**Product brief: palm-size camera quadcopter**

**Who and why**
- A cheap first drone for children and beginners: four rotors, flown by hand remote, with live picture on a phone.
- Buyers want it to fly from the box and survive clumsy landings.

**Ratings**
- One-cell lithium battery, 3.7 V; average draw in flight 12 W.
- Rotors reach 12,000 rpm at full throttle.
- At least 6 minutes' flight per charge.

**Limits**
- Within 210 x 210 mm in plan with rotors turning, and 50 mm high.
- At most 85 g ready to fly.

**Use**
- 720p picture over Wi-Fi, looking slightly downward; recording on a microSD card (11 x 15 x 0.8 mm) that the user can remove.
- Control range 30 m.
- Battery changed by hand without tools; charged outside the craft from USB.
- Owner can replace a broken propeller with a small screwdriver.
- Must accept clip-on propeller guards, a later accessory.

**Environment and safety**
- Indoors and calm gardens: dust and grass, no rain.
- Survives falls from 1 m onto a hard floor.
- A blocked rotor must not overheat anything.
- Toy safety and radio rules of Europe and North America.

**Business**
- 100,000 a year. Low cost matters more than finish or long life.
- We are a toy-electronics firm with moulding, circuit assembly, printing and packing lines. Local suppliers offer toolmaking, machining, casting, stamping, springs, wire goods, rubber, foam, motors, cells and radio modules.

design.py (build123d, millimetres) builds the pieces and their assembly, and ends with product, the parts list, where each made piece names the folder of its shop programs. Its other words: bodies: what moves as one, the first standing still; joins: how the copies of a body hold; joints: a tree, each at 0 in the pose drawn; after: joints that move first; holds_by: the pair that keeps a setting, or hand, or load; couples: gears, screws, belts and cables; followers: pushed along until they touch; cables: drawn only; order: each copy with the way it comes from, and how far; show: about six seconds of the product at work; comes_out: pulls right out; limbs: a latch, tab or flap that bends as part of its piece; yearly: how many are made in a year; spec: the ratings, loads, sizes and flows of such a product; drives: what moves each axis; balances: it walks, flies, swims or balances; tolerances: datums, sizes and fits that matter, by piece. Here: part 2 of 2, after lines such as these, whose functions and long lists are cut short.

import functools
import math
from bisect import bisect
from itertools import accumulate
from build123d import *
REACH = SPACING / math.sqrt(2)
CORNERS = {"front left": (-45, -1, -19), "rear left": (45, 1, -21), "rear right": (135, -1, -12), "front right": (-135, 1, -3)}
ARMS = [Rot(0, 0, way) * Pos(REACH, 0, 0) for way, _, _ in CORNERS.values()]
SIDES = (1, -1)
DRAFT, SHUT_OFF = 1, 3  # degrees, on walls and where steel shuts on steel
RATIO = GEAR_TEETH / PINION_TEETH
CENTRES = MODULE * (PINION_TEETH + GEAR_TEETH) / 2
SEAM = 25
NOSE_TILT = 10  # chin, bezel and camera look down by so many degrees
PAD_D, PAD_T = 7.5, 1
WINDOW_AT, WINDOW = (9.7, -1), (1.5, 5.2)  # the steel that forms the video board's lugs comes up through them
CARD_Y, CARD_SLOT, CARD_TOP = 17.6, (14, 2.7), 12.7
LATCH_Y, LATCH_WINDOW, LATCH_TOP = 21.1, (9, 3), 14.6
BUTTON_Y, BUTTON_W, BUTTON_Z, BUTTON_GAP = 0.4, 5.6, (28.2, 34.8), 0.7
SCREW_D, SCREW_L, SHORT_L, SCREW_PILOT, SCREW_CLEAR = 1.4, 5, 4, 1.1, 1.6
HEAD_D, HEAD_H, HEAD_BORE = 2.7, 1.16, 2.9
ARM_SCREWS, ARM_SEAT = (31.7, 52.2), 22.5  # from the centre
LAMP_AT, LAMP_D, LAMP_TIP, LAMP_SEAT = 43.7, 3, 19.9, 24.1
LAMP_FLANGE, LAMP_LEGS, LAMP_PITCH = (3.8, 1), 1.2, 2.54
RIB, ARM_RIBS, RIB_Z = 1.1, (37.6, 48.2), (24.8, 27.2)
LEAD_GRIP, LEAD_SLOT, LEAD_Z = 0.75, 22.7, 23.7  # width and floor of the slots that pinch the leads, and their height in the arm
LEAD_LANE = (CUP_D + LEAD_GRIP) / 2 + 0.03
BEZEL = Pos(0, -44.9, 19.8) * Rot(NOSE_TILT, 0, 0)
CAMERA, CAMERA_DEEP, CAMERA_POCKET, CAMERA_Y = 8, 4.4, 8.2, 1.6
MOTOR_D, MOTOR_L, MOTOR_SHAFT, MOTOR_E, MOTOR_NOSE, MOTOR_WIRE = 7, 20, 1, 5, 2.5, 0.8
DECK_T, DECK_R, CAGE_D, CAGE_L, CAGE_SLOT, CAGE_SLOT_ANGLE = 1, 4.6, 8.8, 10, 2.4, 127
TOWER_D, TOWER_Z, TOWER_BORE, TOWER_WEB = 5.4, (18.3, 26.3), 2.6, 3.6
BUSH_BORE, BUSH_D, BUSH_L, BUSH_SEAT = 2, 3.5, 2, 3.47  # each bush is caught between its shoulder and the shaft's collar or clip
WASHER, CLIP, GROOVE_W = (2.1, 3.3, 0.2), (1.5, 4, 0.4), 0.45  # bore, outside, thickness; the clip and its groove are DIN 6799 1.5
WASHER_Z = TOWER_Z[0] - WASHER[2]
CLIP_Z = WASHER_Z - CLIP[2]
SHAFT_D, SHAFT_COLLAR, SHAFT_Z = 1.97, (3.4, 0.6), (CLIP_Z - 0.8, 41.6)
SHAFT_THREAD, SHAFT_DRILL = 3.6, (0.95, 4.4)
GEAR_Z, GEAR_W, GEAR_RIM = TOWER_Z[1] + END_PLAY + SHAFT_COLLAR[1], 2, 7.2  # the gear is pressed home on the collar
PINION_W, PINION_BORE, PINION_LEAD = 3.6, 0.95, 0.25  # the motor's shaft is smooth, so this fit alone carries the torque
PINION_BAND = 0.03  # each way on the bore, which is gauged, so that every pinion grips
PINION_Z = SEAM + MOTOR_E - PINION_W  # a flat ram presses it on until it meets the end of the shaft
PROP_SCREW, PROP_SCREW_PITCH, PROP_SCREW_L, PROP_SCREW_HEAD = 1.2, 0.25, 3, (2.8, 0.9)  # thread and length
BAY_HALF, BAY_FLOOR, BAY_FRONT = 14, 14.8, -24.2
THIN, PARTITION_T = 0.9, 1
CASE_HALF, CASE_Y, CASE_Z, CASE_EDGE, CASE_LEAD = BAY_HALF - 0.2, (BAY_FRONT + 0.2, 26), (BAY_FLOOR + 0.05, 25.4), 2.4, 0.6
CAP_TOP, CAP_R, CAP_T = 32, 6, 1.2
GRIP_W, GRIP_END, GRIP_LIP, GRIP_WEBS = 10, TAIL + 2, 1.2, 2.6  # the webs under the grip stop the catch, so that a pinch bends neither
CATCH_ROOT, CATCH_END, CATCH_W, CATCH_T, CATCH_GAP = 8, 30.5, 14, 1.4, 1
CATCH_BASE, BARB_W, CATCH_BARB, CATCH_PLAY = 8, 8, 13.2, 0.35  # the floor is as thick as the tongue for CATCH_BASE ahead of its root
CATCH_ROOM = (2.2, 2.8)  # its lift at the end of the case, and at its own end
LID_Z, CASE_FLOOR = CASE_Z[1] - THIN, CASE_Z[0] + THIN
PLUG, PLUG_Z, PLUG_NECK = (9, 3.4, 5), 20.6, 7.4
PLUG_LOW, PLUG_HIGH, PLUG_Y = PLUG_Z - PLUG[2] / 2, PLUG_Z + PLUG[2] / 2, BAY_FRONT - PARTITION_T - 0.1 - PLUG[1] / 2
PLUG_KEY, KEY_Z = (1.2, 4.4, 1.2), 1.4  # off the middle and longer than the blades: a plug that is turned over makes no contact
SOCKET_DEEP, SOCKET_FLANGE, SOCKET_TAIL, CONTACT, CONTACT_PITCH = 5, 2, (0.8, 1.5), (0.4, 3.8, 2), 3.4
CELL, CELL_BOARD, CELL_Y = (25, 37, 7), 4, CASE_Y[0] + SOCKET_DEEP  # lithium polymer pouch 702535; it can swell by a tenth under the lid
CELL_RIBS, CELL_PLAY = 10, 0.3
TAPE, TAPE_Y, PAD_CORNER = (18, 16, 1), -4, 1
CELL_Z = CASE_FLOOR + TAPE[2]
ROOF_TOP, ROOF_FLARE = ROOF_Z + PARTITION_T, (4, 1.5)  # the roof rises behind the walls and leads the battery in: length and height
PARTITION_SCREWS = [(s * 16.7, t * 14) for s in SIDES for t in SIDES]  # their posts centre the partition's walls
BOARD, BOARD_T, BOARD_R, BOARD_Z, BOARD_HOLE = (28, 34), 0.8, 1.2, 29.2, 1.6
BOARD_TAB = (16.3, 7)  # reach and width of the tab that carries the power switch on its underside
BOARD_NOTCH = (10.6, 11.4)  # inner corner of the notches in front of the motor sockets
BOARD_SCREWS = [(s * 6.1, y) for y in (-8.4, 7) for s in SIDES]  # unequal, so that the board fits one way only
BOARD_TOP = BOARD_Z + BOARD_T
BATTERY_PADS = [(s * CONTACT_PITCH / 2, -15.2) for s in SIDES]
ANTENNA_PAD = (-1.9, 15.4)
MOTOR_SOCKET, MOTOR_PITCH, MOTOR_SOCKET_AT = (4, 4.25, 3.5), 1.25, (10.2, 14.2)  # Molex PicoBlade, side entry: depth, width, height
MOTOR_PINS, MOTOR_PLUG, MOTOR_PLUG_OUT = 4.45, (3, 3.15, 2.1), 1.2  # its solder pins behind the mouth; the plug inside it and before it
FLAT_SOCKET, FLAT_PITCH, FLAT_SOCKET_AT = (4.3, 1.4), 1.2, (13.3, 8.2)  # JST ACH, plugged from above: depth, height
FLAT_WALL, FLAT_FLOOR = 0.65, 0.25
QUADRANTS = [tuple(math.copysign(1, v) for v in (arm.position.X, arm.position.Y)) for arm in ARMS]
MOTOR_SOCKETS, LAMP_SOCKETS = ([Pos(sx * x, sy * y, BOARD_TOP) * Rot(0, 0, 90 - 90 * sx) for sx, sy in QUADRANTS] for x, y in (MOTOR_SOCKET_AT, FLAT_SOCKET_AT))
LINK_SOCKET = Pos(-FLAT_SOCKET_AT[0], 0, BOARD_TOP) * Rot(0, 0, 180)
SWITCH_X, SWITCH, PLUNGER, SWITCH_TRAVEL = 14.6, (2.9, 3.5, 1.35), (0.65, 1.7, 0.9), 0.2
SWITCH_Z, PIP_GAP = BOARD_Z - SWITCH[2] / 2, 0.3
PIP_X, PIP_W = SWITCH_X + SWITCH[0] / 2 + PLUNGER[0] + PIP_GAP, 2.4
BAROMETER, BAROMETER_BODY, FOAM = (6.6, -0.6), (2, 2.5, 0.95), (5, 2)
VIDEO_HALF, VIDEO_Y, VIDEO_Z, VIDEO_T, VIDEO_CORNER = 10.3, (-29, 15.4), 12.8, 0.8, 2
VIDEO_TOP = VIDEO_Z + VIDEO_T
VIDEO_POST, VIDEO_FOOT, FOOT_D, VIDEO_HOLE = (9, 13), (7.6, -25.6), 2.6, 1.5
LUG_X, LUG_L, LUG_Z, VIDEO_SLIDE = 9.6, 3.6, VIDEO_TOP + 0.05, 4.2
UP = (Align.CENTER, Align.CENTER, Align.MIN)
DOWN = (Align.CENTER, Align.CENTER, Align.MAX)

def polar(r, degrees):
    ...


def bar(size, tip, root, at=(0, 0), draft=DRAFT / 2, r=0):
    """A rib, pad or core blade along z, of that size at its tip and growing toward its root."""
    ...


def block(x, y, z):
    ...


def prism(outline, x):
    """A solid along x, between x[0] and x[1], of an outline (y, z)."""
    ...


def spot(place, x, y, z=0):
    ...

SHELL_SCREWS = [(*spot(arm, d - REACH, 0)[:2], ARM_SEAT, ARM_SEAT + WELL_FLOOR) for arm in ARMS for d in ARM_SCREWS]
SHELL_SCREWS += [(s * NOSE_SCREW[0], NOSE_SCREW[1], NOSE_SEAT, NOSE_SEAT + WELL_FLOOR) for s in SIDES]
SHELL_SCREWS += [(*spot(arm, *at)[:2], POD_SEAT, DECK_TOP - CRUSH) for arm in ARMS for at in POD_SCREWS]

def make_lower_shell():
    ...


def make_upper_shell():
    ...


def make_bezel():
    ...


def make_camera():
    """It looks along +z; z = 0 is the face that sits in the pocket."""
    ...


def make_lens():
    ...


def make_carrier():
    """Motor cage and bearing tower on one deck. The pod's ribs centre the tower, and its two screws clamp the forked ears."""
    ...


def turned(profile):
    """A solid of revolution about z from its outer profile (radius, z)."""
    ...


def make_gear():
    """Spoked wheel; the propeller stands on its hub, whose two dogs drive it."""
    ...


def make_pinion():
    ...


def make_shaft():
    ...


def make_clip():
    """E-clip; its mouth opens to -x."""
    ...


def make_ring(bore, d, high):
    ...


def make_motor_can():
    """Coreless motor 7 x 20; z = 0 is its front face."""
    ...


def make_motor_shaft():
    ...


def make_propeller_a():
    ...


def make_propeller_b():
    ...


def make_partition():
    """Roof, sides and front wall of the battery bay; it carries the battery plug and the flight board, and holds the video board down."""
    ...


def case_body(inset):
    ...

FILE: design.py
def tray_openings():
    """The gap round the catch, and the notches for the catch's tongue and the socket."""
    wide = CATCH_W + 2 * CATCH_GAP
    cuts = [block(sorted((s * CATCH_W / 2, s * wide / 2)), (CATCH_ROOT, CASE_Y[1] + 1), (CASE_Z[0] - 1, CASE_FLOOR + 0.2)) for s in SIDES]
    return cuts + [bar((wide + 0.1, 3), CASE_FLOOR, LID_Z + 1, (0, CASE_Y[1]), SHUT_OFF), bar((PLUG_NECK + 0.2, 2 * THIN + 0.3), PLUG_LOW, LID_Z + 1, (0, CASE_Y[0]), SHUT_OFF)]


def make_battery_tray():
    """Its floor holds the catch: a tongue whose barb enters the belly's window, and whose end the thumb lifts. Ribs box in the socket and the cell."""
    low, hook, base = CASE_FLOOR - CATCH_T, LATCH_Y + LATCH_WINDOW[1] / 2 - CATCH_PLAY, CATCH_ROOT - CATCH_BASE
    root, flange, cell_end = CASE_FLOOR - 0.2, CASE_Y[0] + THIN + 0.2 + SOCKET_FLANGE, CELL_Y + CELL[1] + CELL_PLAY
    stop = lambda x, y0, y1, top: [bar((THIN, y1 - y0), top, root, (s * x, (y0 + y1) / 2)) for s in SIDES]
    with BuildPart() as tray:
        add(case_body(0))
        add(case_body(THIN), mode=Mode.SUBTRACT)
        add(stop(1.8, CASE_Y[0] + 0.5, CELL_Y - 0.5, PLUG_LOW))  # under the socket
        add(stop(PLUG_NECK / 2 + 0.1 + THIN / 2, flange, CELL_Y - 0.1, PLUG_Z))  # behind its flange
        add(stop(CELL_RIBS, CASE_Y[0] + 0.5, CELL_Y - 0.1, PLUG_Z) + stop(CELL_RIBS, cell_end, CASE_Y[1] - 0.5, PLUG_Z))
        add(prism([(base - 3, CASE_Z[0]), (base, low), (CATCH_ROOT, low), (CATCH_ROOT, CASE_Z[0])], (-CATCH_W / 2 - CATCH_GAP, CATCH_W / 2 + CATCH_GAP)))
        add(tray_openings(), mode=Mode.SUBTRACT)
        with BuildSketch(Plane.XY.offset(low)):
            side = [(CATCH_W / 2, CATCH_ROOT), (CATCH_W / 2, CASE_Y[1]), (BARB_W / 2 + 0.5, CATCH_END)]
            Polygon(*side, *[(-x, y) for x, y in side[::-1]], align=None)
        extrude(amount=CATCH_T)
        add(prism([(hook - 2.4, low), (hook - 0.6, CATCH_BARB), (hook, CATCH_BARB), (hook, low)], (-BARB_W / 2, BARB_W / 2)))
        add(prism([(CATCH_END - 3, low), (CATCH_END - 1, low - 0.8), (CATCH_END, low - 0.8), (CATCH_END, low)], (-BARB_W / 2, BARB_W / 2)))
    return tray.part


def make_battery_lid():
    """Its upright end closes the tail; behind that, a finger on the grip and the thumb on the catch pinch and pull."""
    inner, rear = CASE_HALF - THIN - 0.1, CASE_Y[1] - THIN / 2
    tail = GRIP_END - CASE_Y[1]
    with BuildPart() as lid:
        with BuildSketch(Plane.XY.offset(LID_Z)):
            with Locations((0, sum(CASE_Y) / 2)):
                Rectangle(2 * CASE_HALF, CASE_Y[1] - CASE_Y[0])
            chamfer(vertices().group_by(Axis.Y)[0], CASE_LEAD)
            with Locations((0, CASE_Y[1])):
                RectangleRounded(GRIP_W, 2 * tail, 1)
        extrude(amount=THIN)
        add(prism([(CASE_Y[0], CASE_Z[1] - 0.4), (CASE_Y[0] + 1.2, CASE_Z[1]), (CASE_Y[0], CASE_Z[1])], (-CASE_HALF, CASE_HALF)), mode=Mode.SUBTRACT)
        with BuildPart(mode=Mode.PRIVATE) as cap:
            add(bar((2 * CASE_HALF - 1, CAP_T), CAP_TOP, CASE_Z[1], (0, CASE_Y[1] - CAP_T / 2 - 0.1)))
            fillet(cap.edges().filter_by(Axis.Y).group_by(Axis.Z)[-1], CAP_R)
        add(cap.part)
        add(bar((GRIP_W - 2.4, THIN), CASE_Z[1] + GRIP_LIP, CASE_Z[1], (0, GRIP_END - THIN / 2 - 0.1)))
        add([bar((2 * inner, THIN), LID_Z - 1, LID_Z, (0, y)) for y in (CASE_Y[0] + 1.5 * THIN + 0.1, CASE_Y[1] - 1.5 * THIN - 0.1)])
        add(bar((PLUG_NECK - 0.1, 2 * THIN), PLUG_HIGH + 0.1, LID_Z, (0, CASE_Y[0] + THIN + 0.05)))
        add(bar((CATCH_W + 2 * CATCH_GAP - 0.1, THIN + 0.2), CASE_FLOOR + CATCH_ROOM[0], LID_Z, (0, rear - 0.2)))
        add([bar((THIN, tail), CASE_FLOOR + CATCH_ROOM[1], LID_Z, (s * GRIP_WEBS, CASE_Y[1] + tail / 2 - 0.3)) for s in SIDES])
    return lid.part


def make_cell():
    """Its tabs are welded to the protection board at its front end."""
    with BuildPart() as cell:
        with Locations((0, (CELL[1] + CELL_BOARD) / 2, 0)):
            Box(CELL[0], CELL[1] - CELL_BOARD, CELL[2], align=UP)
        fillet(cell.edges().filter_by(Axis.Y), 0.3 * CELL[2])
    return cell.part


def make_cell_guard():
    with BuildPart() as guard:
        with Locations((0, CELL_BOARD / 2, CELL[2] / 2)):
            Box(CELL[0] - 1.5, CELL_BOARD, 0.8 * CELL[2])
        fillet(guard.edges().filter_by(Axis.X), 0.8)
        with Locations(Plane.XZ):  # plated holes for the socket's tails
            with Locations(*[(s * CONTACT_PITCH / 2, PLUG_Z - CELL_Z) for s in SIDES]):
                Cylinder(SOCKET_TAIL[0] / 2 + 0.04, SOCKET_TAIL[1] + 0.2, align=DOWN, mode=Mode.SUBTRACT)
    return guard.part


def make_pad(size):
    with BuildPart() as pad:
        with BuildSketch():
            RectangleRounded(size[0], size[1], PAD_CORNER)
        extrude(amount=size[2])
    return pad.part


def make_cell_tape():
    return make_pad(TAPE)


def make_barometer_foam():
    return make_pad((FOAM[0], FOAM[0], FOAM[1]))


def make_foot_pad():
    with BuildPart() as pad:
        Cylinder(PAD_D / 2, PAD_T, align=UP)
    return pad.part


def make_battery_socket():
    """y = 0 is its mouth. Its two tails are soldered into the protection board."""
    along = (Align.CENTER, Align.MIN, Align.CENTER)
    with BuildPart() as socket:
        Box(PLUG_NECK, SOCKET_DEEP, PLUG[2], align=along)
        with Locations((0, THIN + 0.1, 0)):
            Box(PLUG[0], SOCKET_FLANGE, PLUG[2], align=along)
        with GridLocations(CONTACT_PITCH, 0, 2, 1):
            Box(CONTACT[0] + 0.04, CONTACT[1] + 0.2, CONTACT[2] + 0.5, align=along, mode=Mode.SUBTRACT)
        chamfer([edge for mouth in socket.faces().sort_by(Axis.Y)[0].inner_wires() for edge in mouth.edges()], 0.5)
        with Locations((0, 0, KEY_Z + 0.5)):
            Box(PLUG_KEY[0] + 0.4, PLUG_KEY[1], PLUG_KEY[2] + 1.6, align=along, mode=Mode.SUBTRACT)
        with Locations(Plane.XZ.offset(-SOCKET_DEEP)):
            with GridLocations(CONTACT_PITCH, 0, 2, 1):
                Cylinder(SOCKET_TAIL[0] / 2, SOCKET_TAIL[1], align=DOWN)
    return socket.part


def make_battery_plug():
    along = (Align.CENTER, Align.MIN, Align.CENTER)
    with BuildPart() as plug:
        Box(*PLUG)
        Box(PLUG_NECK, BAY_FRONT - PLUG_Y, PLUG[2], align=along)
        with Locations((0, BAY_FRONT - PLUG_Y, 0)):
            with GridLocations(CONTACT_PITCH, 0, 2, 1):
                Box(*CONTACT, align=along)
        chamfer(plug.edges().filter_by(Axis.X).group_by(Axis.Y)[-1], 0.5)
        with Locations((0, BAY_FRONT - PLUG_Y, KEY_Z)):
            Box(*PLUG_KEY, align=along)
        chamfer(plug.edges().group_by(Axis.Y)[-1], 0.3)
    return plug.part


# ---------------------------------------------------------------- boards, lamps and screws
def board_corners():
    x, y, tab, (nx, ny) = BOARD[0] / 2, BOARD[1] / 2, BOARD_TAB[1] / 2, BOARD_NOTCH
    end = [(x, ny), (nx, ny), (nx, y), (-nx, y), (-nx, ny), (-x, ny)]
    return [(x, BUTTON_Y - tab - 1.5), (BOARD_TAB[0], BUTTON_Y - tab), (BOARD_TAB[0], BUTTON_Y + tab), (x, BUTTON_Y + tab + 1.5), *end, *[(-a, -b) for a, b in end]]


def flight_outline():
    with BuildSketch() as outline:
        Polygon(*board_corners(), align=None)
        fillet(outline.vertices(), BOARD_R)
    return outline.sketch.face()


def make_flight_board():
    with BuildPart() as board:
        extrude(flight_outline(), BOARD_T)
        with Locations(*BOARD_SCREWS):
            Hole(BOARD_HOLE / 2)
    return board.part


def make_switch():
    """Side-push tactile switch; the plunger points to +x"""
    with BuildPart() as switch:
        Box(*SWITCH, align=UP)
        with Locations((SWITCH[0] / 2, 0, SWITCH[2] / 2)):
            Box(2 * (0.4 + SWITCH_TRAVEL), PLUNGER[1] + 0.06, PLUNGER[2] + 0.06, mode=Mode.SUBTRACT)
    return switch.part


def make_plunger():
    with BuildPart() as plunger:
        with Locations((SWITCH[0] / 2 - 0.4, 0, SWITCH[2] / 2)):
            Box(PLUNGER[0] + 0.4, *PLUNGER[1:], align=(Align.MIN, Align.CENTER, Align.CENTER))
    return plunger.part


def make_barometer():
    """Pressure sensor; its port is a pinhole in the lid"""
    with BuildPart() as sensor:
        Box(*BAROMETER_BODY, align=UP)
        with Locations((0.4, 0.7, BAROMETER_BODY[2])):
            Hole(0.15, 0.2)
    return sensor.part


def motor_plug_body(play):
    """What the plug puts into the socket: a block with two key ribs on its back."""
    (deep, wide, high), middle = MOTOR_PLUG, MOTOR_SOCKET[2] / 2
    ribs = [block((-deep - play, 0), (s * 1.1 - 0.2 - play, s * 1.1 + 0.2 + play), (middle, middle + high / 2 + 0.35 + play)) for s in SIDES]
    return block((-deep - play, 0), (-wide / 2 - play, wide / 2 + play), (middle - high / 2 - play, middle + high / 2 + play)).fuse(*ribs)


def motor_pins(d):
    return [Solid.make_cylinder(d / 2, MOTOR_PINS - 1, Plane((-MOTOR_PINS, s * MOTOR_PITCH / 2, MOTOR_SOCKET[2] / 2), z_dir=(1, 0, 0))) for s in SIDES]


def make_motor_socket():
    with BuildPart() as socket:
        Box(*MOTOR_SOCKET, align=(Align.MAX, Align.CENTER, Align.MIN))
        add(motor_plug_body(0.03), mode=Mode.SUBTRACT)
        add(motor_pins(0.4))
        with Locations(*[(-MOTOR_PINS, s * MOTOR_PITCH / 2) for s in SIDES]):
            Box(0.5, 0.5, MOTOR_SOCKET[2] / 2 + 0.25, align=UP)
    return socket.part


def make_motor_plug():
    with BuildPart() as plug:
        add(motor_plug_body(0))
        with Locations((0, 0, MOTOR_SOCKET[2] / 2)):
            Box(MOTOR_PLUG_OUT, MOTOR_SOCKET[1], MOTOR_SOCKET[2] - 0.5, align=(Align.MIN, Align.CENTER, Align.CENTER))
        add(motor_pins(0.38), mode=Mode.SUBTRACT)
    return plug.part


def flat_plug_body(poles, play):
    """A flat plug with a key ear on each side, near its inner end."""
    half, back, z = poles * FLAT_PITCH / 2 + 0.25 + play, FLAT_WALL - FLAT_SOCKET[0] - play, (FLAT_FLOOR, FLAT_SOCKET[1])
    return block((back, 0), (-half, half), z).fuse(block((back + 0.4, back + 1.4 + 2 * play), (-half - 0.3, half + 0.3), z))


def flat_pins(poles, d):
    return [Solid.make_cylinder(d / 2, 0.8, Plane((-2.2, (k - (poles - 1) / 2) * FLAT_PITCH, FLAT_FLOOR))) for k in range(poles)]


def make_flat_socket(poles):
    with BuildPart() as socket:
        Box(FLAT_SOCKET[0], poles * FLAT_PITCH + 0.5 + 2 * FLAT_WALL, FLAT_SOCKET[1], align=(Align.MAX, Align.CENTER, Align.MIN))
        add(flat_plug_body(poles, 0.03), mode=Mode.SUBTRACT)
        add(flat_pins(poles, 0.4))
    return socket.part


def make_flat_plug(poles):
    with BuildPart() as plug:
        add(flat_plug_body(poles, 0))
        add(flat_pins(poles, 0.38), mode=Mode.SUBTRACT)
    return plug.part


def make_video_board():
    """Wi-Fi video board: encoder, radio and flash face the vents, the ribbon's socket is at the front"""
    with BuildPart() as board:
        with BuildSketch():
            with Locations((0, sum(VIDEO_Y) / 2)):
                Rectangle(2 * VIDEO_HALF, VIDEO_Y[1] - VIDEO_Y[0])
            chamfer(vertices().group_by(Axis.Y)[0], VIDEO_CORNER)
            with Locations(*[(s * VIDEO_FOOT[0], VIDEO_FOOT[1]) for s in SIDES]):
                Circle(VIDEO_HOLE / 2, mode=Mode.SUBTRACT)
            with Locations(*[(s * VIDEO_HALF, WINDOW_AT[1] + VIDEO_SLIDE) for s in SIDES]):  # notches that pass the lugs
                Rectangle(2 * (VIDEO_HALF - LUG_X + 0.2), LUG_L + 0.6, mode=Mode.SUBTRACT)
        extrude(amount=VIDEO_T)
        for x, y, size in ((0, -7, (8, 8, 0.9)), (0, -17, (5, 5, 0.9)), (7.2, -8, (3, 4, 0.8)), (-7.2, -8, (2.5, 3.2, 0.7))):
            with Locations((x, y, 0)):
                Box(*size, align=DOWN)
        with Locations((0, VIDEO_Y[0] + 1.6, VIDEO_T)):
            Box(9, 3.2, 1, align=UP)
    return board.part


def make_card_holder():
    """Push-push holder: a push of the fingernail in the belly's slot lets the card spring out 3.5"""
    with BuildPart() as holder:
        Box(CARD_SLOT[0] - 1, 14, 1.4, align=(Align.CENTER, Align.MAX, Align.MAX))
        with Locations((0, 0, -0.3)):
            Box(11.2, 13, 0.9, align=(Align.CENTER, Align.MAX, Align.MAX), mode=Mode.SUBTRACT)  # takes a microSD card, 11 x 15 x 0.8
    return holder.part


def make_lamp():
    """3 mm LED with cropped legs, looking down; z = 0 is the seat of its flange."""
    with BuildPart() as lamp:
        Cylinder(LAMP_D / 2, LAMP_SEAT - LAMP_TIP, align=DOWN)
        fillet(lamp.edges().sort_by(Axis.Z)[0], LAMP_D / 2 - 0.2)
        Cylinder(LAMP_FLANGE[0] / 2, LAMP_FLANGE[1], align=UP)
        with GridLocations(0, LAMP_PITCH, 1, 2):
            Box(0.5, 0.5, LAMP_FLANGE[1] + LAMP_LEGS, align=UP)
    return lamp.part


def make_screw(d, length, head, pointed):
    """Pan head with a cross recess; z = 0 is the face that bears."""
    with BuildPart() as screw:
        Cylinder(head[0] / 2, head[1], align=UP)
        fillet(screw.edges().sort_by(Axis.Z)[-1], 0.45 * head[1])
        tip = (0.15, 0.8 * d) if pointed else (d / 2 - 0.15, 0.15)
        add(turned([(tip[0], -length), (d / 2, tip[1] - length), (d / 2, 0)]))
        with BuildSketch(Plane.XY.offset(head[1])):
            with PolarLocations(0, 2, 0, 180):
                Rectangle(0.6 * head[0], 0.35)
        extrude(amount=-0.55 * head[1], mode=Mode.SUBTRACT)
    return screw.part


def drive_places():
    """For each corner: its arm, the turned rotor axis and the turned motor axis, with the teeth in mesh."""
    places = []
    for arm, (way, _, blades) in zip(ARMS, CORNERS.values()):
        places.append((arm, arm * Rot(0, 0, blades - way), arm * Pos(-CENTRES, 0, 0) * Rot(0, 0, 180 - (blades - way) * RATIO)))
    return places


if __name__ == "__main__":
    carrier, gear, pinion, shaft = make_carrier(), make_gear(), make_pinion(), make_shaft()
    bush, washer, clip = make_ring(BUSH_BORE, BUSH_D, BUSH_L), make_ring(*WASHER), make_clip()
    can, spindle, lamp, foot = make_motor_can(), make_motor_shaft(), make_lamp(), make_foot_pad()
    propeller_a, propeller_b = make_propeller_a(), make_propeller_b()
    long_screw, short_screw = (make_screw(SCREW_D, length, (HEAD_D, HEAD_H), True) for length in (SCREW_L, SHORT_L))
    prop_screw = make_screw(PROP_SCREW, PROP_SCREW_L, PROP_SCREW_HEAD, False)
    motor_socket, motor_plug, lamp_socket, lamp_plug = make_motor_socket(), make_motor_plug(), make_flat_socket(2), make_flat_plug(2)
    drives = drive_places()
    camera = BEZEL * Pos(0, CAMERA_Y, 0) * Rot(90, 0, 0)
    switch = Pos(SWITCH_X, BUTTON_Y, BOARD_Z) * Rot(180, 0, 0)
    cell = Pos(0, CELL_Y, CELL_Z)
    assembly = Compound(children=[
        Location() * make_lower_shell(),  # Lower shell-1
        Location() * make_upper_shell(),  # Upper shell-1
        BEZEL * make_bezel(),  # Bezel-1
        camera * make_camera(),  # Camera-1
        camera * make_lens(),  # Camera lens-1
        Pos(0, 0, VIDEO_Z) * make_video_board(),  # Video board-1
        Pos(0, VIDEO_Y[1] - 0.4, VIDEO_Z) * make_card_holder(),  # Card holder-1
        Location() * make_partition(),  # Bay partition-1
        Pos(0, PLUG_Y, PLUG_Z) * make_battery_plug(),  # Battery plug-1
        Pos(0, 0, BOARD_Z) * make_flight_board(),  # Flight board-1
        switch * make_switch(),  # Power switch-1
        switch * make_plunger(),  # Switch plunger-1
        Pos(*BAROMETER, BOARD_Z) * Rot(180, 0, 0) * make_barometer(),  # Barometer-1
        Pos(*BAROMETER, ROOF_TOP) * make_barometer_foam(),  # Barometer foam-1
        LINK_SOCKET * make_flat_socket(4),  # Video socket-1
        LINK_SOCKET * make_flat_plug(4),  # Video plug-1
        *[place * motor_socket for place in MOTOR_SOCKETS],  # Motor socket
        *[place * motor_plug for place in MOTOR_SOCKETS],  # Motor plug
        *[place * lamp_socket for place in LAMP_SOCKETS],  # Lamp socket
        *[place * lamp_plug for place in LAMP_SOCKETS],  # Lamp plug
        Location() * make_battery_tray(),  # Battery tray-1
        Location() * make_battery_lid(),  # Battery lid-1
        Pos(0, TAPE_Y, CASE_FLOOR) * make_cell_tape(),  # Cell tape-1
        cell * make_cell(),  # Cell-1
        cell * make_cell_guard(),  # Cell protection-1
        Pos(0, CASE_Y[0], PLUG_Z) * make_battery_socket(),  # Battery socket-1
        *[arm * carrier for arm in ARMS],  # Motor carrier
        *[arm * Pos(0, 0, z) * bush for arm in ARMS for z in (TOWER_Z[0], TOWER_Z[1] - BUSH_L)],  # Bush
        *[arm * Pos(-CENTRES, 0, SEAM) * can for arm in ARMS[::2]],  # Motor A can
        *[arm * Pos(-CENTRES, 0, SEAM) * can for arm in ARMS[1::2]],  # Motor B can
        *[motor * Pos(0, 0, SEAM) * spindle for _, _, motor in drives[::2]],  # Motor A shaft
        *[motor * Pos(0, 0, SEAM) * spindle for _, _, motor in drives[1::2]],  # Motor B shaft
        *[motor * Pos(0, 0, PINION_Z) * pinion for _, _, motor in drives],  # Pinion
        *[rotor * Pos(0, 0, GEAR_Z) * gear for _, rotor, _ in drives],  # Rotor gear
        *[rotor * shaft for _, rotor, _ in drives],  # Rotor shaft
        *[arm * Pos(0, 0, WASHER_Z) * washer for arm in ARMS],  # Thrust washer
        *[arm * Pos(0, 0, CLIP_Z) * clip for arm in ARMS],  # Shaft clip
        *[rotor * propeller_a for _, rotor, _ in drives[::2]],  # Propeller A
        *[rotor * propeller_b for _, rotor, _ in drives[1::2]],  # Propeller B
        *[rotor * Pos(0, 0, SHAFT_Z[1]) * prop_screw for _, rotor, _ in drives],  # Hub screw
        *[arm * Pos(LAMP_AT - REACH, 0, LAMP_SEAT) * lamp for arm in ARMS],  # Arm lamp
        *[arm * Pos(-CENTRES, 0, 0) * foot for arm in ARMS],  # Foot pad
        *[Pos(x, y, seat) * Rot(180, 0, 0) * long_screw for x, y, seat, _ in SHELL_SCREWS],  # Shell screw
        *[Pos(*at, ROOF_TOP) * long_screw for at in PARTITION_SCREWS],  # Partition screw
        *[Pos(*at, BOARD_TOP) * short_screw for at in BOARD_SCREWS],  # Board screw
    ])


# ---------------------------------------------------------------- wiring
def cable(d, colour, points, first, last, body="frame"):
    """A lead through points, leaving the first and reaching the last in the given directions."""
    p = [Vector(q) for q in points]
    ways = [Vector(first), *((b - a).normalized() + (c - b).normalized() for a, b, c in zip(p, p[1:], p[2:])), Vector(last)]
    return {"d": d, "finish": f"{colour} plastic", "through": [[body, [round(v, 2) for v in q], [round(v, 3) for v in way.normalized()]] for q, way in zip(p, ways)]}

def arm_leads(k):
    """Two motor leads and two lamp leads: along both sides of the arm, pinched in its slots below the seam, and up to their plugs."""
    hand, (sx, sy) = list(CORNERS.values())[k][1], QUADRANTS[k]
    at = lambda d, v, z: spot(ARMS[k], d - REACH, v * sx * sy, z)
    corner = lambda x, y, z: (sx * x, sy * y, z)
    motor, bottom, lane = REACH - CENTRES, SEAM - MOTOR_L, LEAD_LANE
    du, dv = polar((MOTOR_D + MOTOR_WIRE) / 2 + 0.03, CAGE_SLOT_ANGLE)
    plug_x, plug_z = MOTOR_SOCKET_AT[0] + MOTOR_PLUG_OUT, BOARD_TOP + MOTOR_SOCKET[2] / 2
    leads = []
    for s, colour in zip(SIDES, ("white", "black") if hand < 0 else ("blue", "red")):
        y = MOTOR_SOCKET_AT[1] + s * MOTOR_PITCH / 2
        under = [at(motor + 2.4 + (du - 2.4) * f, s * (1.1 + (dv - 1.1) * f), bottom - low) for f, low in ((0, -0.3), (0.15, 1.6), (0.5, 2.35), (0.85, 1.6), (1.02, -0.3))]
        points = [*under, at(motor + du, s * dv, 9), at(motor + du, s * dv, 18), at(motor + du - 0.1, s * dv, LEAD_Z - 1.8), at(motor + du - 2.8, s * (lane + 0.05), LEAD_Z + 0.5),
                  at(ARM_SCREWS[1], s * lane, LEAD_Z + 0.3), *(at(d, s * lane, LEAD_Z) for d in (LAMP_AT, ARM_RIBS[0], ARM_SCREWS[0] + 2)), at(ARM_SCREWS[0] - 1.5, s * lane, LEAD_Z + 0.9),
                  at(25.5, 0.6 + s * 1.2, 27.9), corner(14.6, y + 0.9, 30.6), corner(plug_x, y, plug_z)]
        leads.append(cable(MOTOR_WIRE, colour, points, (0, 0, -1), (-sx, 0, 0)))
    for s, colour in zip(SIDES, ("black", "red")[::int(sx * sy)]):
        y, low = FLAT_SOCKET_AT[1] + s * FLAT_PITCH / 2, LEAD_SLOT + 0.3
        points = [at(LAMP_AT, s * LAMP_PITCH / 2, LAMP_SEAT + LAMP_FLANGE[1] + LAMP_LEGS - 0.3), at(LAMP_AT - 2.2, s * 1.6, 25), at(LAMP_AT - 3.9, s * 2.2, 23.4), at(ARM_RIBS[0] + 0.6, s * lane, low),
                  at(ARM_RIBS[0] - 2, s * lane, low), at(ARM_SCREWS[0], s * lane, low), at(27.5, s * 2.4 - 0.4, 24.6), at(24.6, s * 0.6 - 2, 27.4),
                  corner(16.4 - s * 0.4, 12.4, 29.1), corner(15.4 - s * 0.4, y + 0.9, BOARD_TOP + 0.4), corner(FLAT_SOCKET_AT[0], y, BOARD_TOP + 0.8)]
        leads.append(cable(0.5, colour, points, (-sx, -sy, 0), (-sx, 0, 0)))
    return leads


def body_leads():
    leads = []
    for (x, y), colour in zip(BATTERY_PADS, ("red", "black")):
        leads.append(cable(1.4, colour, [(x, PLUG_Y, PLUG_HIGH), (x, PLUG_Y, 27), (x, y - 9.7, 32.2), (x, y - 4.5, 34.4), (x, y - 1.2, 33), (x, y, BOARD_TOP)], (0, 0, 1), (0, 0, -1)))
    for k, colour in enumerate(("green", "yellow", "black", "red")):
        x, y, apart, low = -FLAT_SOCKET_AT[0], (k - 1.5) * FLAT_PITCH, 0.62 * k, ROOF_TOP + 0.5
        r = 2 + apart
        points = [(x, y, BOARD_TOP + 0.8), (x - 0.7 * r, y - 0.3 * r, 30.5), (x - r, y - r, 29.6), (x - r + 0.9, -7.4, low + 0.5), (-12 - apart, -12, low),
                  (-7.4 - apart, -21, low), (-6.2 - apart, -26.6, low + 0.2), (-6.2 - apart, -29.3, 24), (-6.2 - apart, -27.9, VIDEO_TOP)]
        leads.append(cable(0.6, colour, points, (-1, 0, 0), (0, 0, -1)))
    leads.append(cable(0.2, "#b5651d", [spot(BEZEL, 0, CAMERA_Y + CAMERA_DEEP, -3), (0, -34, 16), (0, VIDEO_Y[0], VIDEO_TOP + 0.5)], (0, 1, 0), (0, 1, 0)))
    leads.append(cable(0.9, "grey", [(7.3, -28, VIDEO_TOP), (7.3, -28, 24), (6, -31, 29), (0, -33.5, 30), (-7, -33.5, 29.5)], (0, 0, 1), (-1, 0, 0)))
    leads.append(cable(0.6, "white", [(*ANTENNA_PAD, BOARD_TOP), (ANTENNA_PAD[0], ANTENNA_PAD[1] - 4, 35), (ANTENNA_PAD[0], -11, 35.4)], (0, 0, 1), (0, -1, 0)))
    return leads


def copies(name, count):
    return [f"{name}-{k + 1}" for k in range(count)]


def corner_copies(k):
    hand, n = "AB"[k % 2], k // 2 + 1
    named = {"carrier": "Motor carrier", "pinion": "Pinion", "gear": "Rotor gear", "shaft": "Rotor shaft", "washer": "Thrust washer", "clip": "Shaft clip",
             "screw": "Hub screw", "lamp": "Arm lamp", "pad": "Foot pad"}
    return {**{key: f"{name}-{k + 1}" for key, name in named.items()}, "can": f"Motor {hand} can-{n}", "spindle": f"Motor {hand} shaft-{n}",
            "propeller": f"Propeller {hand}-{n}", "lower bush": f"Bush-{2 * k + 1}", "upper bush": f"Bush-{2 * k + 2}"}


def put(names, way, travel):
    return {"put": [names] if isinstance(names, str) else names, "from": way, "travel": travel}


def drive_steps(corner, c):
    outward = [*polar(1, CORNERS[corner][0]), 0]
    return [{"group": f"{corner} motor", "steps": [{"put": [c["can"], c["spindle"]]}, put(c["pinion"], ABOVE, 6)]},
            {"group": f"{corner} shaft", "steps": [{"put": [c["shaft"]]}, put(c["gear"], ABOVE, 16)]},
            {"group": f"{corner} drive", "steps": [{"put": [c["carrier"]]}, put(c["upper bush"], ABOVE, 5), put(c["lower bush"], BELOW, 8), put(f"@{corner} shaft", ABOVE, 12),
                                                   put(c["washer"], BELOW, 6), put(c["clip"], outward, 6), put(f"@{corner} motor", BELOW, 18)]},
            put(f"@{corner} drive", ABOVE, 25)]


def fly(turns):
    """Turns of the four rotors, each in its own sense."""
    return {f"{corner} rotor": sense * 360 * n for (corner, (_, sense, _)), n in zip(CORNERS.items(), turns)}


ABOVE, BELOW = [0, 0, 1], [0, 0, -1]
AT_CORNER = {corner: corner_copies(k) for k, corner in enumerate(CORNERS)}
SOCKETS = [*copies("Motor socket", 4), *copies("Lamp socket", 4), "Video socket-1"]
BATTERY = ["Battery tray-1", "Battery lid-1", "Cell tape-1", "Cell-1", "Cell protection-1", "Battery socket-1"]
BUTTON_PRESS, CATCH_LIFT = 4.6, 5.5  # degrees
WHITE, BLACK = "#f3f2ef plastic", "#1d1c1c plastic"
MOTOR = "coreless motor 7 x 20, shaft 1, 3.7 V, 48000 rpm, 1.4 A"
MOTOR_LEADS = {"A": "75 mm black and white", "B": "75 mm red and blue"}  # propeller A turns clockwise, so its motor anticlockwise
CELL_NAME = "lithium polymer pouch cell 702535, 3.7 V, 500 mAh, 1.85 Wh, 25C, with protection board and thermistor"
CAMERA_NAME = "720p camera module 8 x 8 with ribbon"
VIDEO_NAME = "Wi-Fi video board module 2.4 GHz, 3.7 V 1 W, with push-push microSD holder, lead and antenna"
SWITCH_NAME = "side-push tactile switch EVQ-P7A 3.5 x 2.9 x 1.35, 2.2 N"

product = {
    "name": "Mini camera quadcopter drone",
    "yearly": 100000,
    "pieces": {
        "Lower shell": {"folder": "lower_shell", "material": "ABS", "finish": WHITE},
        "Upper shell": {"folder": "upper_shell", "material": "ABS", "finish": WHITE},
        "Bezel": {"folder": "bezel", "material": "ABS", "finish": BLACK},
        "Bay partition": {"folder": "bay_partition", "material": "ABS", "finish": WHITE},
        "Battery tray": {"folder": "battery_tray", "material": "ABS", "finish": WHITE},
        "Battery lid": {"folder": "battery_lid", "material": "ABS", "finish": WHITE},
        "Motor carrier": {"folder": "motor_carrier", "material": "acetal (POM)", "finish": "#e6e0c4 plastic"},
        "Rotor gear": {"folder": "rotor_gear", "material": "PA6", "finish": BLACK},
        "Pinion": {"folder": "pinion", "material": "acetal (POM)", "finish": "#f0ead8 plastic"},
        "Rotor shaft": {"folder": "rotor_shaft", "material": "stainless steel 304", "finish": "stainless steel",
                        "threads": [{"male": False, "d": PROP_SCREW, "pitch": PROP_SCREW_PITCH, "from": [0, 0, SHAFT_Z[1]], "to": [0, 0, SHAFT_Z[1] - SHAFT_THREAD]}]},
        "Propeller A": {"folder": "propeller_a", "material": "PP", "finish": BLACK},
        "Propeller B": {"folder": "propeller_b", "material": "PP", "finish": BLACK},
        "Flight board": {"folder": "flight_board", "material": "FR4", "finish": "green"},
        "Foot pad": {"folder": "foot_pad", "material": "rubber EPDM", "finish": "black rubber"},
        "Cell tape": {"folder": "cell_tape", "material": "foam", "finish": "white"},
        "Barometer foam": {"folder": "barometer_foam", "material": "foam", "finish": "black"},
        **{f"Motor {hand} can": {"bought": f"{MOTOR}, {leads} leads", "material": "steel, nickel plated", "finish": "nickel", "grams": 3.31} for hand, leads in MOTOR_LEADS.items()},
        **{f"Motor {hand} shaft": {"bought": f"{MOTOR}, {leads} leads", "material": "stainless steel", "finish": "steel", "grams": 0.18} for hand, leads in MOTOR_LEADS.items()},
        "Bush": {"bought": "sintered bronze bush 2 x 3.5 x 2, oil filled", "material": "sintered bronze", "finish": "bronze", "grams": 0.09},
        "Thrust washer": {"bought": "nylon shim washer 2.1 x 3.3 x 0.2", "material": "PA6", "finish": "white plastic", "grams": 0.01},
        "Shaft clip": {"bought": "DIN6799 1.5"},
        "Camera": {"bought": CAMERA_NAME, "material": "plastic", "finish": "black plastic", "grams": 0.5},
        "Camera lens": {"bought": CAMERA_NAME, "material": "glass", "finish": "clear", "grams": 0.01},
        "Video board": {"bought": VIDEO_NAME, "material": "FR4", "finish": "#1f4e8c plastic", "grams": 2.3},
        "Card holder": {"bought": VIDEO_NAME, "material": "stainless steel", "finish": "steel", "grams": 0.4},
        "Power switch": {"bought": SWITCH_NAME, "material": "plastic", "finish": "steel", "grams": 0.03},
        "Switch plunger": {"bought": SWITCH_NAME, "material": "plastic", "finish": "black plastic", "grams": 0.01},
        "Barometer": {"bought": "pressure sensor BMP280", "material": "metal lid on laminate", "finish": "steel", "grams": 0.01},
        "Motor socket": {"bought": "Molex PicoBlade header 53048-0210, 2 pin, keyed, 2.5 A", "material": "PA6", "finish": "#efe6cf plastic", "grams": 0.07},
        "Motor plug": {"bought": "Molex PicoBlade housing 51021-0200, 2 pin, keyed, 2.5 A", "material": "PA6", "finish": "#efe6cf plastic", "grams": 0.05},
        "Lamp socket": {"bought": "JST ACH header BM02B-ACHSS, 2 pin, keyed, 2 A", "material": "PA6", "finish": "#efe6cf plastic", "grams": 0.03},
        "Lamp plug": {"bought": "JST ACH housing ACHR-02V-S, 2 pin, keyed, 2 A", "material": "PA6", "finish": "white plastic", "grams": 0.02},
        "Video socket": {"bought": "JST ACH header BM04B-ACHSS, 4 pin, keyed, 2 A", "material": "PA6", "finish": "#efe6cf plastic", "grams": 0.05},
        "Video plug": {"bought": "JST ACH housing ACHR-04V-A-S, 4 pin, keyed, 2 A", "material": "PA6", "finish": "white plastic", "grams": 0.04},
        "Cell": {"bought": CELL_NAME, "material": "cell in aluminium foil", "finish": "aluminium", "grams": 12},
        "Cell protection": {"bought": CELL_NAME, "material": "polyimide tape over a board", "finish": "yellow", "grams": 0.6},
        "Battery socket": {"bought": "battery blade socket, 2 pin, keyed, 8 A, with solder tails", "material": "PA6", "finish": "black plastic", "grams": 0.35},
        "Battery plug": {"bought": "battery blade plug, 2 pin, keyed, 8 A, with 22 AWG leads", "material": "PA6", "finish": "black plastic", "grams": 0.3},
        "Arm lamp": {"bought": "LED 3 mm, amber, 2 V 5 mA, with 40 mm leads", "material": "epoxy", "finish": "#c9a25c plastic", "grams": 0.06},
        "Shell screw": {"bought": "TAPPING 1.4x5"},
        "Partition screw": {"bought": "TAPPING 1.4x5"},
        "Board screw": {"bought": "TAPPING 1.4x4"},
        "Hub screw": {"bought": "wafer head screw M1.2 x 3, cross recess, with nylon locking patch", "material": "stainless steel 304", "finish": "stainless steel", "grams": 0.055,
                      "threads": [{"male": True, "d": PROP_SCREW, "pitch": PROP_SCREW_PITCH, "from": [0, 0, 0], "to": [0, 0, -PROP_SCREW_L]}]},
    },
    "bodies": {"frame": ["Lower shell-1"], "battery": BATTERY, "plunger": ["Switch plunger-1"],
               **{f"{corner} rotor": [c[key] for key in ("shaft", "washer", "clip", "gear", "propeller", "screw")] for corner, c in AT_CORNER.items()},
               **{f"{corner} motor": [c["spindle"], c["pinion"]] for corner, c in AT_CORNER.items()}},
    # "glue" is solvent cement on the battery lid and the bezel, the adhesive backing of pads, tape and foam, and hot melt elsewhere.
    # The battery plug's pocket takes the forces of plugging; the glue only keeps it from lifting.
    "joins": [["Camera-1", "Bezel-1", "glue"], ["Bezel-1", "Lower shell-1", "glue"], ["Card holder-1", "Video board-1", "solder"],
              ["Battery plug-1", "Bay partition-1", "glue"], ["Barometer foam-1", "Bay partition-1", "glue"], ["Battery socket-1", "Cell protection-1", "solder"],
              *[[part, "Flight board-1", "solder"] for part in ("Power switch-1", "Barometer-1", *SOCKETS)],
              *[[socket.replace("socket", "plug"), socket, "press"] for socket in SOCKETS],
              ["Cell tape-1", "Battery tray-1", "glue"], ["Cell-1", "Cell tape-1", "glue"], ["Battery lid-1", "Battery tray-1", "glue"],
              *[[c[a], c[b], "press"] for c in AT_CORNER.values() for a, b in (("lower bush", "carrier"), ("upper bush", "carrier"), ("can", "carrier"), ("pinion", "spindle"), ("gear", "shaft"))],
              *[[c[key], "Lower shell-1", "glue"] for c in AT_CORNER.values() for key in ("lamp", "pad")]],
    "joints": [*[{"name": f"{corner} {name}", "type": "hinge", "on": "frame", "moves": f"{corner} {name}", "at": list(spot(arm, x, 0, SEAM)), "axis": ABOVE}
                 for corner, arm in zip(CORNERS, ARMS) for name, x in (("rotor", 0), ("motor", -CENTRES))],
               {"name": "battery", "type": "slide", "on": "frame", "moves": "battery", "at": [0, 0, PLUG_Z], "axis": [0, 1, 0], "range": [0, 60], "comes_out": True,
                "after": {"catch": CATCH_LIFT}, "holds_by": ["Battery tray-1", "Lower shell-1"]},
               {"name": "switch", "type": "slide", "on": "frame", "moves": "plunger", "at": [PIP_X, BUTTON_Y, SWITCH_Z], "axis": [-1, 0, 0], "range": [0, SWITCH_TRAVEL]}],
    "limbs": [{"name": "button", "of": "Upper shell-1", "box": [[12, BUTTON_Y - BUTTON_W / 2 - 0.3, BUTTON_Z[0] - 0.3], [20, BUTTON_Y + BUTTON_W / 2 + 0.3, BUTTON_Z[1] - 0.4]],
               "at": [14.4, BUTTON_Y, BUTTON_Z[1] - 0.4], "axis": [0, 1, 0], "range": [0, BUTTON_PRESS]},
              {"name": "catch", "of": "Battery tray-1", "box": [[-CATCH_W / 2 - 0.4, CATCH_ROOT, CATCH_BARB - 0.5], [CATCH_W / 2 + 0.4, CATCH_END + 0.5, CASE_FLOOR + 0.4]],
               "at": [0, CATCH_ROOT, CASE_FLOOR - CATCH_T / 2], "axis": [1, 0, 0], "range": [0, CATCH_LIFT]}],
    "followers": [{"joint": "switch", "between": ["Switch plunger-1", "button"], "toward": -1}],
    "couples": [{"follows": f"{corner} motor", "drive": f"{corner} rotor", "ratio": -RATIO, "between": [c["pinion"], c["gear"]]} for corner, c in AT_CORNER.items()],
    # Each motor gives 0.74 mN m an ampere: after the gears and their losses 2.1 mN m at 1.05 A and 12000 rpm, 3 mN m at 1.5 A.
    "drives": [{"joint": f"{corner} rotor", "by": [c["can"], c["spindle"]], "rated": 0.0021, "peak": 0.003, "speed": 72000} for corner, c in AT_CORNER.items()],
    "balances": True,
    # VBAT: the cell, 3.7 V, 3.5 A at hover (3.9 A with guards) and 6.4 A at full throttle, through the keyed socket and plug, 22 AWG leads to J1, and the 8 A fuse F1.
    # VMOT: VBAT behind the rail switch Q7, which is open until the controller arms it.
    #   R36 fills the rail's capacitors from VSW, with 4 mA at most, which turns no motor; the controller arms no sooner than 0.5 s after it starts.
    #   Motors, 1.5 A each: low-side transistors Q1 to Q4 with flyback diodes and 20 milliohm shunts; two leads in each arm, plugged into J4 to J7.
    #   A blocked motor (0.66 ohm) would take 5 A. The controller reads each shunt every millisecond, holds it to 1.8 A by the pulse width
    #   (36 mV, or 49 steps of its converter; 7.2 A for all four, as they start), and opens Q7 if one stays at that limit for 0.2 s.
    # VSW: VBAT behind the power latch Q5, 0.35 A, switched on by the button SW1 and held by the controller.
    #   Stop: a press of SW1 pulls the controller's reset line through a capacitor, so Q7 and Q1 to Q4 open whatever the firmware does; so does its watchdog.
    #   Video board, 0.3 A: four leads plugged into J2 (supply, ground, two serial lines). It feeds the camera by a ribbon, and its antenna by a coaxial lead.
    # +3V0: regulator U5 on VSW, 50 mA: controller, inertial sensor and barometer (I2C), radio (SPI) with its wire antenna.
    #   Arm lamps, 4.5 mA each: a controller output for the left pair and one for the right; two leads in each arm, plugged into J8 to J11.
    # The battery plug's leads and the wire antenna are soldered to the loose board, on the bench. Both antennas end free under the roof.
    "cables": [*(lead for k in range(len(ARMS)) for lead in arm_leads(k)), *body_leads()],
    "order": [{"put": ["Lower shell-1"]},
              {"put": ["Video board-1", "Card holder-1"], "path": [[0, -VIDEO_SLIDE, 0], [0, 0, 20]]},
              {"group": "nose", "steps": [{"put": ["Bezel-1"]}, put(["Camera-1", "Camera lens-1"], [0, *polar(1, NOSE_TILT)], 8)]},
              put("@nose", ABOVE, 16),
              put(copies("Arm lamp", 4), ABOVE, 10),
              put("Bay partition-1", ABOVE, 14),
              put(copies("Partition screw", 4), ABOVE, 10),
              put("Barometer foam-1", ABOVE, 5),
              {"group": "board", "steps": [{"put": ["Flight board-1"]}, put(["Power switch-1", "Switch plunger-1"], BELOW, 5), put("Barometer-1", BELOW, 5), put(SOCKETS, ABOVE, 5)]},
              put("@board", ABOVE, 10),
              put("Battery plug-1", ABOVE, 12),
              put(copies("Board screw", 4), ABOVE, 8),
              put([*copies("Lamp plug", 4), "Video plug-1"], ABOVE, 4),
              *(step for corner, c in AT_CORNER.items() for step in drive_steps(corner, c)),
              *(put(plug, [sx, 0, 0], 4) for plug, (sx, _) in zip(copies("Motor plug", 4), QUADRANTS)),
              put("Upper shell-1", ABOVE, 25),
              put(copies("Shell screw", len(SHELL_SCREWS)), BELOW, 30),
              put(copies("Foot pad", 4), BELOW, 5),
              put(copies("Propeller A", 2) + copies("Propeller B", 2), ABOVE, 12),
              put(copies("Hub screw", 4), ABOVE, 8),
              {"group": "cell", "steps": [{"put": ["Cell-1", "Cell protection-1"]}, put("Battery socket-1", [0, -1, 0], 4)]},
              {"group": "battery", "steps": [{"put": ["Battery tray-1"]}, put("Cell tape-1", ABOVE, 12), put("@cell", ABOVE, 12), put("Battery lid-1", ABOVE, 10)]},
              put("@battery", [0, 1, 0], 60)],
    "show": [{"move": {"button": BUTTON_PRESS}, "seconds": 0.3}, {"move": {"button": 0}, "light": True, "seconds": 0.3},
             {"move": fly((2, 2, 2, 2)), "seconds": 1.2}, {"move": fly((7, 7, 7, 7)), "seconds": 1.5, "steady": True},
             {"move": fly((11, 13, 13, 11)), "seconds": 1.4, "steady": True}, {"move": fly((17, 17, 19, 15)), "seconds": 1.4, "steady": True}],
    "tolerances": {"Pinion": {"features": [{"at": [0, 0, PINION_W / 2], "size": [-PINION_BAND, PINION_BAND]}]}},
    "spec": {"grams": 67, "volts": 3.7, "watts": 12, "run_hours": 0.1, "rpm": 12000, "use": "toy"},
}
